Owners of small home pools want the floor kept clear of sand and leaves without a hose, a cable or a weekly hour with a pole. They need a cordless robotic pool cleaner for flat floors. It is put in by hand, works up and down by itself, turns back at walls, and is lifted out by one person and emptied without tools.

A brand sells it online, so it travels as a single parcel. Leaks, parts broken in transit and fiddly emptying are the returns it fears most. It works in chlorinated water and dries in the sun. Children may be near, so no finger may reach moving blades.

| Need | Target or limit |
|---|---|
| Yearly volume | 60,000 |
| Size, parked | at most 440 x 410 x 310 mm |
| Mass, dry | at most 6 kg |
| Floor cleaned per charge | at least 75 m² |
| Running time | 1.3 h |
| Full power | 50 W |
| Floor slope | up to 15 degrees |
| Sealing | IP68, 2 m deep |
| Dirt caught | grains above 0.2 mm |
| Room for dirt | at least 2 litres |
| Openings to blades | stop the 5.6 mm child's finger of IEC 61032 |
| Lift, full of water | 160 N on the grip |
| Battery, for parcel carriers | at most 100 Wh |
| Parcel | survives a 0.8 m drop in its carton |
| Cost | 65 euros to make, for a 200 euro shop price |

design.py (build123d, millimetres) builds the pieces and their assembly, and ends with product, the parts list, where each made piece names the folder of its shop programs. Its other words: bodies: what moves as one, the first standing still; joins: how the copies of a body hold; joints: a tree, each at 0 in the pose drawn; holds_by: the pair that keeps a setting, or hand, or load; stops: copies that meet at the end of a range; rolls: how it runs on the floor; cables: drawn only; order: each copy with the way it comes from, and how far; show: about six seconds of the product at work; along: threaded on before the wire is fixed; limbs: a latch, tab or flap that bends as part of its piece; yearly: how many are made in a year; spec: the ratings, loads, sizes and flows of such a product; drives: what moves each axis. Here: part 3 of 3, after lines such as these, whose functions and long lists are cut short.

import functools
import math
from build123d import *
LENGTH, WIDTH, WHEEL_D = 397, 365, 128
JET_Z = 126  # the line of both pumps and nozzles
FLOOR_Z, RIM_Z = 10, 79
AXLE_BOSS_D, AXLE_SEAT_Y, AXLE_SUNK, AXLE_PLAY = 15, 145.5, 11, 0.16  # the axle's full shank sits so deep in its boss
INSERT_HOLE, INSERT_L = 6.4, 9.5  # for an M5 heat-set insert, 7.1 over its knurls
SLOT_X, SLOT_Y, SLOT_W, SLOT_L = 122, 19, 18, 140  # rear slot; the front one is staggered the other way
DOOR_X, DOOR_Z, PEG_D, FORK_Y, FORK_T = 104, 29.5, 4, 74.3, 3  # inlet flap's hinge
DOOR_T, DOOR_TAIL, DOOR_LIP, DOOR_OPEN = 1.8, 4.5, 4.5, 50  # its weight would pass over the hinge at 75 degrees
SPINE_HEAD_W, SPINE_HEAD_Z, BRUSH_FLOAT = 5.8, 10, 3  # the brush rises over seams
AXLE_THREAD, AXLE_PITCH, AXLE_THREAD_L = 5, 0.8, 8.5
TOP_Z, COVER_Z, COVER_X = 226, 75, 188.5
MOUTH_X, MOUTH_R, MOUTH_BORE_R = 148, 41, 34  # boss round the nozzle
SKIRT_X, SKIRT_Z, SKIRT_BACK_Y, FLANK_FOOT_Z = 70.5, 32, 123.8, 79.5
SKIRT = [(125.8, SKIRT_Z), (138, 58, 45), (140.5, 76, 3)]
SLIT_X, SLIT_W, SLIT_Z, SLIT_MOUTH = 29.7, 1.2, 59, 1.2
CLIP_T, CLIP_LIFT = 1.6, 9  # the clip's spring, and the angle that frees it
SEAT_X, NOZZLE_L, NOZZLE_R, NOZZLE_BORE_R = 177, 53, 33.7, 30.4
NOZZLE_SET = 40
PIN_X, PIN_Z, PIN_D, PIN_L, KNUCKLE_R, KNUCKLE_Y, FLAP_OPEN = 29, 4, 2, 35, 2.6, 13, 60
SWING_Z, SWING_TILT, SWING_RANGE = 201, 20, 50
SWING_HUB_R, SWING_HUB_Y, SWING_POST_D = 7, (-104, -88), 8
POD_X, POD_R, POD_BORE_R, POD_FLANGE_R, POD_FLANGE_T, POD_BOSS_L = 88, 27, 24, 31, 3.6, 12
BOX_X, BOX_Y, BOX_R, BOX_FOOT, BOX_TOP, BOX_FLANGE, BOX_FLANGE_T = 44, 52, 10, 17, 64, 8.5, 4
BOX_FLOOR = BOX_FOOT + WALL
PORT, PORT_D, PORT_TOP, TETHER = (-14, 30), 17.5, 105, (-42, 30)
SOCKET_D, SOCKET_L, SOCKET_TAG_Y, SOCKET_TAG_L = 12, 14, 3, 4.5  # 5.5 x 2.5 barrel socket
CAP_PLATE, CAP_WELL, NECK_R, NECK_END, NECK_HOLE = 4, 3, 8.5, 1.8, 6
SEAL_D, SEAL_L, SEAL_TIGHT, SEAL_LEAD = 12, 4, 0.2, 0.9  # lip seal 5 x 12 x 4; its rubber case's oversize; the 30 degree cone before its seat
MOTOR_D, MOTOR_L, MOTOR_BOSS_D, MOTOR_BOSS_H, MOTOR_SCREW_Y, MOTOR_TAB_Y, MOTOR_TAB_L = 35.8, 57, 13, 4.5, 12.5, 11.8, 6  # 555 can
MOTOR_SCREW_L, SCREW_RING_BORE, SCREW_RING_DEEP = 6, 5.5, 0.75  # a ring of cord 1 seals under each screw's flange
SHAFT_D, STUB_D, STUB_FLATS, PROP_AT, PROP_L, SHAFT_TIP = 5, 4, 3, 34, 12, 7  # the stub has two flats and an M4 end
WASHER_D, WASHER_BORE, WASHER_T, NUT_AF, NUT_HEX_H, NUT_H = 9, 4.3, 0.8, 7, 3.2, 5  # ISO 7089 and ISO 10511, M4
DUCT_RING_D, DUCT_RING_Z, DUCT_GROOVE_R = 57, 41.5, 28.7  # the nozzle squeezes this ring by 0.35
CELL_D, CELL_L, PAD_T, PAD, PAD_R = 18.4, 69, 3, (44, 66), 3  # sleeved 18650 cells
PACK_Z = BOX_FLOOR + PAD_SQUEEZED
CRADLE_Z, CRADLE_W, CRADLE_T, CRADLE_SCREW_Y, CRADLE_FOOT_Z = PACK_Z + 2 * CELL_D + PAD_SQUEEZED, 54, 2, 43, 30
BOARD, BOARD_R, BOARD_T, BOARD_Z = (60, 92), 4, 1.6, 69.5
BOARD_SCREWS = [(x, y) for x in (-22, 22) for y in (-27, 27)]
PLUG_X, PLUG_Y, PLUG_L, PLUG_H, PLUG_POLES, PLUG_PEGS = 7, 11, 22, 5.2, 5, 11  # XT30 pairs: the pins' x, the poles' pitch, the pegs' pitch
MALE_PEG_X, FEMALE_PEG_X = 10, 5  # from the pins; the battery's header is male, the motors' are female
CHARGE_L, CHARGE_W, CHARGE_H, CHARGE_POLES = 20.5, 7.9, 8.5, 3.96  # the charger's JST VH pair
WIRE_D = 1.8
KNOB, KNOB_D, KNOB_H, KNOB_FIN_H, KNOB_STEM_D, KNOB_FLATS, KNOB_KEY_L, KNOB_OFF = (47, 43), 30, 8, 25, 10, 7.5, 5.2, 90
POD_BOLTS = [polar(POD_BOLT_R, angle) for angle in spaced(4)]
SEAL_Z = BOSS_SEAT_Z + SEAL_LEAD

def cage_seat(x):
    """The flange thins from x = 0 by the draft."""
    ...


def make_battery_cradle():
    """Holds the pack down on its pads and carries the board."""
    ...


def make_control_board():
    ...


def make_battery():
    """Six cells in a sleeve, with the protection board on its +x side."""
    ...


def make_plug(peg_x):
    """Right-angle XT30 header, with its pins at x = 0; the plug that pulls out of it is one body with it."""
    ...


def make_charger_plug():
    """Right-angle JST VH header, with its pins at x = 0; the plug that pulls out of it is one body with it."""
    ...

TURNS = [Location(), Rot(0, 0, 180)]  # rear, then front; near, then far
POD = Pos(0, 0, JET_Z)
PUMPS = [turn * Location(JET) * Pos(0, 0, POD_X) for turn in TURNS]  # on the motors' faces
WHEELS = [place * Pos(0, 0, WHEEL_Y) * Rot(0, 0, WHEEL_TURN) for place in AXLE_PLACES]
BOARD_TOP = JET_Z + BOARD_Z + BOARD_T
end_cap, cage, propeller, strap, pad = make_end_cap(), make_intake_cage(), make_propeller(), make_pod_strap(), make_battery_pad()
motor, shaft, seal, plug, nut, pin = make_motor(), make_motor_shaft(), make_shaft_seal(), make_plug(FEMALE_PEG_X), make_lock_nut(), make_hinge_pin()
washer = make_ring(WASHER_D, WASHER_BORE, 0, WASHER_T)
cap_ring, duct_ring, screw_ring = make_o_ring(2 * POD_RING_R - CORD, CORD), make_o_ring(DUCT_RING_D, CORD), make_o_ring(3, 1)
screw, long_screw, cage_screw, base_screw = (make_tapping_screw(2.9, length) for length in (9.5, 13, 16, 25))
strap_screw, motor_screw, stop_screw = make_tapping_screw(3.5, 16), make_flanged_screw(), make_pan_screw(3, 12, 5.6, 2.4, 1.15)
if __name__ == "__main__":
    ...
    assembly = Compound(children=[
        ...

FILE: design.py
        *[place * Pos(0, 0, SEAL_Z + k * SEAL_L) * seal for place in PUMPS for k in (1, 0)],  # Shaft seal
        *[place * motor for place in PUMPS],  # Motor
        *[place * shaft for place in PUMPS],  # Motor shaft
        *[place * Pos(0, side * MOTOR_SCREW_Y, CAP_WELL - SCREW_RING_DEEP / 2) * screw_ring for place in PUMPS for side in (-1, 1)],  # Screw ring
        *[place * Pos(0, side * MOTOR_SCREW_Y, CAP_WELL) * motor_screw for place in PUMPS for side in (-1, 1)],  # Motor screw
        *[place * Pos(0, 0, PROP_AT) * propeller for place in PUMPS],  # Propeller
        *[place * Pos(0, 0, z) * washer for place in PUMPS for z in (PROP_AT - WASHER_T, PROP_AT + PROP_L)],  # Propeller washer
        *[place * Pos(0, 0, PROP_AT + PROP_L + WASHER_T) * nut for place in PUMPS],  # Propeller nut
        *[place * Pos(0, 0, CAP_PLATE) * cage for place in PUMPS],  # Intake cage
        *[place * Pos(0, 0, CAP_PLATE + DUCT_RING_Z) * duct_ring for place in PUMPS],  # Duct ring
        *[place * Pos(*at, CAP_PLATE + cage_seat(max(abs(at[0]) - 2.75, 0))) * cage_screw for place in PUMPS for at in POD_BOLTS],  # Cage screw
        *[POD * Pos(0, 0, z) * pad for z in (BOX_FLOOR, CRADLE_Z - PAD_T)],  # Battery pad
        POD * Pos(0, 0, PACK_Z) * make_battery(),  # Battery-1
        POD * make_battery_cradle(),  # Battery cradle-1
        *[turn * POD * Pos(0, CRADLE_SCREW_Y, CRADLE_FOOT_Z + CRADLE_T) * screw for turn in TURNS],  # Cradle screw
        POD * Pos(0, 0, BOARD_Z) * make_control_board(),  # Control board-1
        *[Pos(*at, BOARD_TOP) * screw for at in BOARD_SCREWS],  # Board screw
        Pos(PLUG_X, PLUG_Y, BOARD_TOP) * make_plug(MALE_PEG_X),  # Plug-1
        *[turn * Pos(PLUG_X, -PLUG_Y, BOARD_TOP) * plug for turn in TURNS],  # Motor plug
        TURNS[1] * Pos(PLUG_X, PLUG_Y, BOARD_TOP) * make_charger_plug(),  # Charger plug-1
    ])


# ---------------------------------------------------------------- product

WHITE, BLACK, GREY, POD_GREY = "#e6e8ec plastic", "#15161a plastic", "#8b97aa plastic", "#c6cdbf plastic"
WHEEL_NAMES = ["front near wheel", "rear near wheel", "front far wheel", "rear far wheel"]
ENDS = [(1, "rear", 1), (2, "front", -1)]  # copy, name, way along X
UP, DOWN = [0, 0, 1], [0, 0, -1]
PLUGS = ["Plug-1", "Motor plug-1", "Motor plug-2", "Charger plug-1"]


def made(name, material, finish, **more):
    return {name: {"folder": name.lower().replace(" ", "_"), "material": material, "finish": finish, **more}}


def stainless(standard):
    return {"bought": standard, "material": "stainless steel 304", "finish": "stainless steel"}


def rubber(name):
    return {"bought": name, "material": "rubber EPDM", "finish": "black rubber"}


def copies(name, *numbers):
    return [f"{name}-{k}" for k in numbers]


def put(names, way=None, travel=None, **more):
    return {"put": [names] if isinstance(names, str) else names, **({"from": way, "travel": travel} if way else {}), **more}


def group(name, *steps):
    return {"group": name, "steps": list(steps)}


def pump_steps(k, name, way):
    out, back, pair = [way, 0, 0], [-way, 0, 0], (2 * k - 1, 2 * k)
    return [group(f"{name} pump", put(f"End cap-{k}"), *(put(seal, back, 50) for seal in copies("Shaft seal", *pair)), put([f"Motor-{k}", f"Motor shaft-{k}"], back, 90), *(put(copies(piece, *pair), out, 20) for piece in ("Screw ring", "Motor screw")),
                  put(f"Cap ring-{k}", back, 75), put(f"Propeller washer-{pair[0]}", out, 25), put(f"Propeller-{k}", out, 25), put(f"Propeller washer-{pair[1]}", out, 15), put(f"Propeller nut-{k}", out, 15)),
            put(f"@{name} pump", out, 75), put(f"Intake cage-{k}", out, 55), put(copies("Cage screw", *range(4 * k - 3, 4 * k + 1)), out, 50), put(f"Duct ring-{k}", out, 15)]


def flank_steps(k, name, way):
    out = [0, -way, 0]
    return [put(f"Flank-{k}", out, 90), put(copies("Flank screw", *range(4 * k - 3, 4 * k + 1)), out, 50), put(f"Side panel-{k}", out, 70)]


def nozzle_steps(k, name, way):
    return [group(f"{name} nozzle", put(f"Nozzle-{k}"), put(f"Nozzle flap-{k}", [way, 0, 0], 15), put(f"Flap pin-{k}", [0, way, 0], 60)), put(f"@{name} nozzle", [way, 0, 0], 80), put(f"Stop screw-{k}", DOWN, 20)]


def wheel_steps(k):
    out, back = ([0, -1, 0], [0, 1, 0]) if k < 3 else ([0, 1, 0], [0, -1, 0])
    return [put(f"Axle insert-{k}", out, 30), group(f"screen {k}", put(f"Drain mesh-{k}"), put(f"Drain screen-{k}", back, 10)), put(f"@screen {k}", out, 35), put(f"Drain flap-{k}", out, 35),
            group(WHEEL_NAMES[k - 1], put(f"Wheel-{k}"), put(f"Tyre-{k}", out, 40), put(f"Wheel bush-{k}", back, 30)),
            put(f"@{WHEEL_NAMES[k - 1]}", out, 30), put(f"Axle-{k}", out, 55), put(f"Hub cap-{k}", out, 15)]


def wire(colour, *points):
    """A lead through (x, y, z, direction) in the pod's own frame."""
    return {"d": WIRE_D, "finish": f"{colour} plastic", "through": [["body", [x, y, JET_Z + z], list(way)] for x, y, z, way in points]}


def leads():
    plug_x, plug_z, bay = PLUG_X + PLUG_L, BOARD_Z + BOARD_T + PLUG_H / 2, BOX_X - 7.5
    tab_x, tag_z = POD_X - MOTOR_L - MOTOR_TAB_L + 1, PORT_TOP - SOCKET_L - SOCKET_TAG_L + 1
    for colour, pole in (("red", 1), ("black", -1)):
        pin = pole * PLUG_POLES / 2
        for _, _, s in ENDS:
            y, tab_y = -s * (pin + PLUG_Y), -s * pole * MOTOR_TAB_Y
            yield wire(colour, (s * plug_x, y, plug_z, (s, 0, 0)), (s * bay, y, plug_z - 8, DOWN), (s * bay, y, 50, DOWN), (s * bay, tab_y, 24, DOWN), (s * 30.5, tab_y, 17.3, (-s, 0, -0.35)), (s * tab_x, tab_y, 9, DOWN), (s * tab_x, tab_y, 1.8, DOWN))
        y = PLUG_Y + pin
        yield wire(colour, (plug_x, y, plug_z, (1, 0, 0)), (bay + 1, y, plug_z - 9, DOWN), (bay + 1, y + 4, 57, DOWN), (1.5 * CELL_D + 3, y + 8, 49, (-1, 0, 0)))
        y, x = -PLUG_Y - pole * CHARGE_POLES / 2, -bay - pole * 1.2
        yield wire(colour, (PORT[0], PORT[1] + pole * SOCKET_TAG_Y, tag_z, DOWN), (PORT[0] - 8, PORT[1] + pole * SOCKET_TAG_Y, 78, (-1, 0, 0)), (x, 20, 78, (0, -1, 0)), (x, y + 8, 76, (0, -1, -0.3)), (-PLUG_X - CHARGE_L, y, BOARD_Z + BOARD_T + CHARGE_H / 2, (1, 0, 0)))


MOTOR = "brushed DC motor 555, closed can with thermal cut-out, 12 V 50 W, 3600 rpm at 0.08 N m, 5 mm stainless shaft with two flats and M4"

product = {
    "name": "Cordless robotic pool cleaner",
    "yearly": 60000,

    "pieces": {
        **made("Chassis", "ASA", WHITE), **made("Suction adapter", "ASA", WHITE), **made("Inlet flap", "PVC", "#3a3f46 plastic"),
        **made("Ballast", "mild steel S235", "zinc steel"), **made("Ballast cover", "ASA", WHITE), **made("Brush holder", "PP", WHITE),
        **made("Drain screen", "ASA", WHITE), **made("Drain mesh", "fabric", "white fabric"), **made("Drain flap", "silicone", "#d5d9dc rubber"),
        **made("Axle", "stainless steel 316", "stainless steel", threads=[{"male": True, "d": AXLE_THREAD, "pitch": AXLE_PITCH, "from": [0, 0, -AXLE_SUNK - AXLE_PITCH], "to": [0, 0, -AXLE_SUNK - AXLE_THREAD_L]}]),
        **made("Wheel", "PP", BLACK), **made("Tyre", "TPE", "#1b1c20 rubber"), **made("Wheel bush", "acetal (POM)", "white plastic"), **made("Hub cap", "PP", BLACK),
        **made("Filter frame", "ABS", "#5f7c98 plastic"), **made("Filter mesh", "fabric", "white fabric"),
        **made("Top cover", "ASA", WHITE), **made("Flank", "ASA", WHITE), **made("Side panel", "ASA", WHITE), **made("Handle", "ASA", WHITE),
        **made("Nozzle", "ASA", GREY), **made("Nozzle flap", "PP", GREY),
        **made("Swing base", "ASA", BLACK), **made("Swing plate", "ASA", BLACK), **made("Star knob", "ASA", BLACK),
        **made("Power knob", "ASA", GREY), **made("Magnet arm", "ABS", BLACK), **made("Port cap", "silicone", "grey rubber"),
        **made("Pod shell", "PC-ABS", POD_GREY), **made("Pod lid", "PC-ABS", POD_GREY), **made("End cap", "aluminium A380", "dark grey paint"), **made("Light pipe", "PC", "clear"),
        **made("Pod strap", "PC", "clear"), **made("Intake cage", "PC", "clear"), **made("Propeller", "PP-GF30", "#d8c98a plastic"),
        **made("Battery pad", "foam", "black foam"), **made("Battery cradle", "ABS V0", BLACK), **made("Control board", "FR4", "green"),
        "Strip brush": {"bought": "nylon strip brush on a T back, 196 long, trim 10", "material": "nylon bristles", "finish": BLACK, "grams": 13},
        "Motor": {"bought": MOTOR, "material": "steel", "finish": "zinc steel", "grams": 215, "threads": [{"male": False, "d": 3, "pitch": 0.5, "from": [0, y, 0], "to": [0, y, -4]} for y in (-MOTOR_SCREW_Y, MOTOR_SCREW_Y)]},
        "Motor shaft": {"bought": MOTOR, "material": "stainless steel 316", "finish": "stainless steel", "grams": 15.6, "threads": [{"male": True, "d": STUB_D, "pitch": 0.7, "from": [0, 0, PROP_AT + PROP_L - 0.5], "to": [0, 0, PROP_AT + PROP_L + SHAFT_TIP]}]},
        "Shaft seal": {"bought": "rotary shaft seal 5 x 12 x 4, greased", "material": "rubber FKM", "finish": "black rubber", "grams": 0.6},
        "Battery": {"bought": "lithium-ion battery pack 3S2P 18650, 11.1 V 5200 mAh, with protection board and thermistor", "material": "lithium-ion cells", "finish": "#2f62c4 plastic", "grams": 300},
        "Plug": {"bought": "XT30 connector, keyed, male board header with plug, 15 A", "material": "PA6", "finish": "yellow plastic", "grams": 2},
        "Motor plug": {"bought": "XT30 connector, keyed, female board header with plug, 15 A", "material": "PA6", "finish": "yellow plastic", "grams": 2},
        "Charger plug": {"bought": "JST VH connector, two poles, keyed, board header with plug, 10 A", "material": "PA6", "finish": "white plastic", "grams": 1.3},
        "Charging socket": {"bought": "sealed DC barrel socket 5.5 x 2.5, 24 V 5 A", "material": "PBT-GF30", "finish": BLACK, "grams": 4},
        "Lid ring": {**rubber("O-ring 114 x 2, laid in the lid's groove"), "grams": 1.4}, "Cap ring": rubber("ORING 52x2"), "Knob ring": rubber("ORING 11x2"), "Screw ring": rubber("ORING 3x1"),
        "Duct ring": rubber("ORING 57x2"),  # 50 Shore A, with silicone grease: the nozzle turns with 0.5 N m
        "Swing magnet": {"bought": "MAGNET 10x15"}, "Knob magnet": {"bought": "MAGNET 8x5"},  # both stand in water, and are bought with an epoxy coat
        "Axle insert": {"bought": "brass heat-set insert M5 x 9.5, for a 6.4 hole", "material": "brass C360", "finish": "brass", "grams": 1.3,
                        "threads": [{"male": False, "d": AXLE_THREAD, "pitch": AXLE_PITCH, "from": [0, 0, -AXLE_PITCH], "to": [0, 0, -INSERT_L]}]},
        "Flap pin": {**stainless("solid hinge pin 2 x 35, knurled at one end, stainless"), "grams": 0.9}, "Propeller nut": stainless("ISO10511 M4"), "Propeller washer": stainless("ISO7089 M4"),
        "Stop screw": stainless("ISO7045 M3x12"), "Stop insert": {"bought": "INSERT M3x6"},
        "Motor screw": {**stainless("flanged button head screw ISO 7380-2 M3 x 6, with locking patch"), "grams": 0.55, "threads": [{"male": True, "d": 3, "pitch": 0.5, "from": [0, 0, 0], "to": [0, 0, -MOTOR_SCREW_L]}]},
        **{name: stainless("TAPPING 2.9x9.5") for name in ("Flank screw", "Knob screw", "Cradle screw", "Board screw")},
        "Lid screw": stainless("TAPPING 2.9x13"), "Star screw": stainless("TAPPING 2.9x13"), "Cage screw": stainless("TAPPING 2.9x16"), "Base screw": stainless("TAPPING 2.9x25"),
        "Strap screw": stainless("TAPPING 3.5x16"), "Handle screw": stainless("TAPPING 3.5x16"),
    },
    "bodies": {
        "body": ["Chassis-1"],
        **{name: [f"{piece}-{k}" for piece in ("Wheel", "Tyre", "Wheel bush", "Hub cap")] for k, name in enumerate(WHEEL_NAMES, 1)},
        **{f"{end} propeller": [f"Motor shaft-{k}", f"Propeller-{k}", f"Propeller nut-{k}", *copies("Propeller washer", 2 * k - 1, 2 * k)] for k, end, _ in ENDS},
        **{f"{end} {name}": [f"{piece}-{k}" for piece in pieces] for k, end, _ in ENDS for name, pieces in (("nozzle", ("Nozzle", "Flap pin")), ("nozzle flap", ("Nozzle flap",)), ("inlet flap", ("Inlet flap",)))},
        "brush": ["Strip brush-1"],
        "swing plate": ["Swing plate-1", "Swing magnet-1"],
        "knob": ["Power knob-1", "Magnet arm-1", "Knob magnet-1", "Knob screw-1"],
    },
    "joins": [
        *([f"{a}-{k}", f"Wheel-{k}", how] for k in range(1, 5) for a, how in (("Tyre", "overmould"), ("Wheel bush", "press"), ("Hub cap", "snap"))),  # the bush is captive on the axle
        *([f"{a}-{k}", "Chassis-1", how] for k in range(1, 5) for a, how in (("Axle insert", "press"), ("Drain flap", "snap"))),  # these and the stop inserts are knurled, and set with heat
        *(join for k in range(1, 5) for join in ([f"Drain screen-{k}", f"Drain mesh-{k}", "overmould"], [f"Drain screen-{k}", "Chassis-1", "weld"])),  # ultrasonic
        *([f"Ballast cover-{k}", "Chassis-1", "weld"] for k in (1, 2)),  # ultrasonic, and tight all round
        *([f"Axle-{k}", f"Axle insert-{k}", "glue"] for k in range(1, 5)),  # thread locker of medium strength, which a key undoes
        *([f"Shaft seal-{k}", f"End cap-{(k + 1) // 2}", "press"] for k in range(1, 5)),
        *([plug, "Control board-1", "solder"] for plug in PLUGS),
        *(join for k in (1, 2) for join in ([f"Suction adapter-{k}", "Chassis-1", "snap"], [f"Flank-{k}", "Chassis-1", "snap"], [f"Side panel-{k}", f"Flank-{k}", "snap"], [f"Flap pin-{k}", f"Nozzle-{k}", "press"], [f"Stop insert-{k}", "Top cover-1", "press"])),
        ["Brush holder-1", "Chassis-1", "snap"], ["Filter frame-1", "Filter mesh-1", "overmould"],
        ["Swing magnet-1", "Swing plate-1", "glue"], ["Knob magnet-1", "Magnet arm-1", "glue"],
        ["Charging socket-1", "Pod lid-1", "glue"], ["Light pipe-1", "Pod lid-1", "glue"], ["Port cap-1", "Top cover-1", "snap"],
        ["Battery pad-1", "Pod shell-1", "glue"], ["Battery pad-2", "Battery-1", "glue"],  # the foam is self-adhesive
    ],
    "joints": [
        *({"name": name, "type": "hinge", "on": "body", "moves": name, "at": list(place.position), "axis": [0, 1, 0]} for name, place in zip(WHEEL_NAMES, WHEELS)),
        *(joint for k, end, s in ENDS for joint in (
            {"name": f"{end} propeller", "type": "hinge", "on": "body", "moves": f"{end} propeller", "at": [s * (POD_X + PROP_AT), 0, JET_Z], "axis": [-s, 0, 0]},
            {"name": f"{end} nozzle", "type": "hinge", "on": "body", "moves": f"{end} nozzle", "at": [s * MOUTH_X, 0, JET_Z], "axis": [s, 0, 0], "range": [-NOZZLE_SET, NOZZLE_SET], "holds_by": [f"Duct ring-{k}", f"Nozzle-{k}"]},
            {"name": f"{end} nozzle flap", "type": "hinge", "on": f"{end} nozzle", "moves": f"{end} nozzle flap", "at": [s * (SEAT_X + PIN_Z), 0, JET_Z - PIN_X], "axis": [0, s, 0], "range": [0, FLAP_OPEN], "holds_by": "load"},
            {"name": f"{end} inlet flap", "type": "hinge", "on": "body", "moves": f"{end} inlet flap", "at": [s * DOOR_X, s * SLOT_Y, DOOR_Z], "axis": [0, -s, 0], "range": [0, DOOR_OPEN], "holds_by": "load"})),
        {"name": "brush", "type": "slide", "on": "body", "moves": "brush", "at": [0, 0, FLOOR_Z + SPINE_HEAD_Z], "axis": UP, "range": [0, BRUSH_FLOAT], "holds_by": "load"},
        {"name": "swing plate", "type": "hinge", "on": "body", "moves": "swing plate", "at": [0, sum(SWING_HUB_Y) / 2, SWING_Z], "axis": [0, 1, 0], "range": [-SWING_RANGE - SWING_TILT, SWING_RANGE - SWING_TILT], "holds_by": "load"},
        {"name": "knob", "type": "hinge", "on": "body", "moves": "knob", "at": [*KNOB, TOP_Z], "axis": UP, "range": [0, KNOB_OFF], "holds_by": ["Knob ring-1", "Power knob-1"]},
    ],
    "limbs": [
        *({"name": name, "of": f"Flank-{k}", "box": [[-SLIT_X, -WIDTH / 2, SKIRT_Z - 1], [SLIT_X, 1 - SKIRT_BACK_Y, SLIT_Z]], "at": [0, -s * (SKIRT[1][0] - CLIP_T), SLIT_Z], "axis": [-s, 0, 0], "range": [0, CLIP_LIFT]} for k, name, s in ((1, "near clip", 1), (2, "far clip", -1))),
        {"name": "port cap", "of": "Port cap-1", "box": [[TETHER[0] - PORT[0] + 6, -PORT_D, -0.1], [PORT_D, PORT_D, PORT_D]], "at": [TETHER[0] + 6, TETHER[1], TOP_Z + 0.6], "axis": [0, -1, 0], "range": [0, 100]},
    ],
    "stops": [
        *({"joint": f"{end} {name}", "at": at, "between": pair} for k, end, _ in ENDS for name, ends, pair in (
            ("nozzle", (-NOZZLE_SET, NOZZLE_SET), [f"Nozzle-{k}", f"Stop screw-{k}"]), ("nozzle flap", (0, FLAP_OPEN), [f"Nozzle flap-{k}", f"Nozzle-{k}"]), ("inlet flap", (0, DOOR_OPEN), [f"Inlet flap-{k}", "Chassis-1"])) for at in ends),
        *({"joint": "brush", "at": at, "between": ["Strip brush-1", other]} for at, other in ((0, "Brush holder-1"), (BRUSH_FLOAT, "Chassis-1"))),
        *({"joint": "swing plate", "at": side * SWING_RANGE - SWING_TILT, "between": ["Swing plate-1", "Swing base-1"]} for side in (-1, 1)),
        *({"joint": "knob", "at": at, "between": ["Magnet arm-1", "Top cover-1"]} for at in (0, KNOB_OFF)),
    ],
    # No wheel is driven. One pump runs at a time: 10 m3/h leave at 1.4 m/s and, turned up 30 degrees by the flap, push with 3.4 N.
    # That gives 16 m/min on the flat, and carries the 9 N that it weighs in water up 15 degrees.
    # Slots, clean mesh, cage and jet take 0.025 bar; the pump gives 0.04 at full speed, and the controller slows it to a mean of 40 W.
    # At 50 W a motor loses 20 W. Paste, sleeve and wetted cap pass 1 W/K, so its can stays within 30 K of the water and the pod's air within 10.
    "rolls": {"along": [1, 0, 0], "wheels": [[name, f"Tyre-{k}"] for k, name in enumerate(WHEEL_NAMES, 1)]},
    "drives": [{"joint": f"{end} propeller", "by": [f"Motor-{k}", f"Motor shaft-{k}"], "rated": 0.08, "peak": 0.25, "speed": 3600 * 6, "brake": False} for k, end, _ in ENDS],
    # Rails: 11.1 V (9 to 12.6) from the pack, through its protection, Plug-1 and a 6.3 A fuse; 4.5 A at full speed, started on a ramp.
    #   A jammed motor draws 13 A: the controller stops it; failing that, the fuse blows within 5 s, and the motor has its own cut-out.
    #   The knob's magnet shuts a reed switch, which turns on the high-side transistor: with the knob off, the motors are dead.
    #   3.3 V, 20 mA, from the board's regulator, for controller, the swing plate's magnetometer and the lamp; the charger feeds it too.
    #   12.6 V, 3 A from the charger, through the socket, two leads, Charger plug-1 and an ideal diode that drops 20 mV, to the fuse.
    # Motors: each has a low-side transistor, a freewheel diode and a shunt; rear by Motor plug-1, front by Motor plug-2; 18 AWG leads.
    "cables": list(leads()),
    "order": [
        put("Chassis-1"),
        put(copies("Inlet flap", 1, 2), UP, 100), put(copies("Ballast", 1, 2), UP, 110), put(copies("Ballast cover", 1, 2), UP, 110),
        put(copies("Suction adapter", 1, 2), DOWN, 20),
        group("brush holder", put("Brush holder-1"), put("Strip brush-1", UP, 35)), put("@brush holder", DOWN, 30),
        *(step for k in range(1, 5) for step in wheel_steps(k)),
        group("tray", put("Filter mesh-1"), put("Filter frame-1", UP, 12)), put("@tray", UP, 70),
        group("cover",
              put("Top cover-1"), put(copies("Stop insert", 1, 2), DOWN, 20), put("Handle-1", UP, 20), put(copies("Handle screw", 1, 2), DOWN, 170),
              put("Knob ring-1", UP, 50), put("Power knob-1", UP, 50), group("arm", put("Magnet arm-1"), put("Knob magnet-1", DOWN, 10)), put("@arm", DOWN, 160), put("Knob screw-1", DOWN, 160),
              *(step for end in ENDS for step in flank_steps(*end)),
              put("Swing base-1", [0, -1, 0], 60), put("Base screw-1", [0, -1, 0], 60), group("vane", put("Swing plate-1"), put("Swing magnet-1", [0, -1, 0], 30)), put("@vane", [0, -1, 0], 70), put("Star knob-1", [0, -1, 0], 40), put("Star screw-1", [0, -1, 0], 40),
              group("pod",
                    put("Pod shell-1"), *(step for end in ENDS for step in pump_steps(*end)),
                    put("Battery pad-1", UP, 60), put("Battery-1", UP, 60), put("Battery pad-2", UP, 30), put("Battery cradle-1", UP, 50), put(copies("Cradle screw", 1, 2), UP, 50),
                    group("board", put("Control board-1"), put(PLUGS, UP, 10)), put("@board", UP, 20), put(copies("Board screw", 1, 2, 3, 4), UP, 20),
                    group("lid", put("Pod lid-1"), put("Charging socket-1", UP, 25), put("Light pipe-1", UP, 40), put("Lid ring-1", DOWN, 10)), put("@lid", UP, 30), put(copies("Lid screw", *range(1, 9)), DOWN, 110)),
              put("@pod", DOWN, 210), put(copies("Pod strap", 1, 2), DOWN, 180), put(copies("Strap screw", 1, 2, 3, 4), DOWN, 190),
              *(step for end in ENDS for step in nozzle_steps(*end)), put("Port cap-1", UP, 50)),
        put("@cover", UP, 100),
    ],
    # The leads are soldered to motors and socket before these go in, and plugged in once the board is down.
    "show": [
        {"move": {"rear nozzle": 20}, "seconds": 0.6},
        {"move": {"rear propeller": 540, "rear nozzle flap": FLAP_OPEN, "rear inlet flap": DOOR_OPEN, "front inlet flap": DOOR_OPEN, "swing plate": SWING_RANGE - SWING_TILT, "roll": -40}, "seconds": 0.6},
        {"move": {"rear propeller": 2880, "roll": -360}, "seconds": 1.4, "steady": True},
        {"move": {"rear propeller": 3240, "rear nozzle flap": 0, "rear inlet flap": 0, "front inlet flap": 0, "swing plate": -SWING_TILT}, "seconds": 0.6},
        {"move": {"front propeller": 540, "front nozzle flap": FLAP_OPEN, "rear inlet flap": DOOR_OPEN, "front inlet flap": DOOR_OPEN, "swing plate": -SWING_RANGE - SWING_TILT, "roll": -320}, "seconds": 0.6},
        {"move": {"front propeller": 2880, "roll": 0}, "seconds": 1.4, "steady": True},
        {"move": {"front propeller": 3240, "front nozzle flap": 0, "rear inlet flap": 0, "front inlet flap": 0, "swing plate": 0, "rear nozzle": 0, "knob": KNOB_OFF}, "seconds": 0.8},
    ],
    "spec": {"size": [LENGTH, WIDTH, 271], "grams": 5400, "volts": 11.1, "watts": 50, "ip": 68, "run_hours": 1.3,
             "flows": [{"of": "water", "bar": 0.04, "in": [s * SLOT_X, s * SLOT_Y, FLOOR_Z], "out": [s * (SEAT_X - 3), 0, JET_Z], "open": {f"{end} inlet flap": DOOR_OPEN, f"{end} nozzle flap": FLAP_OPEN}} for _, end, s in ENDS],
             "loads": [{"on": "Handle-1", "newtons": 160, "way": UP}]},
}
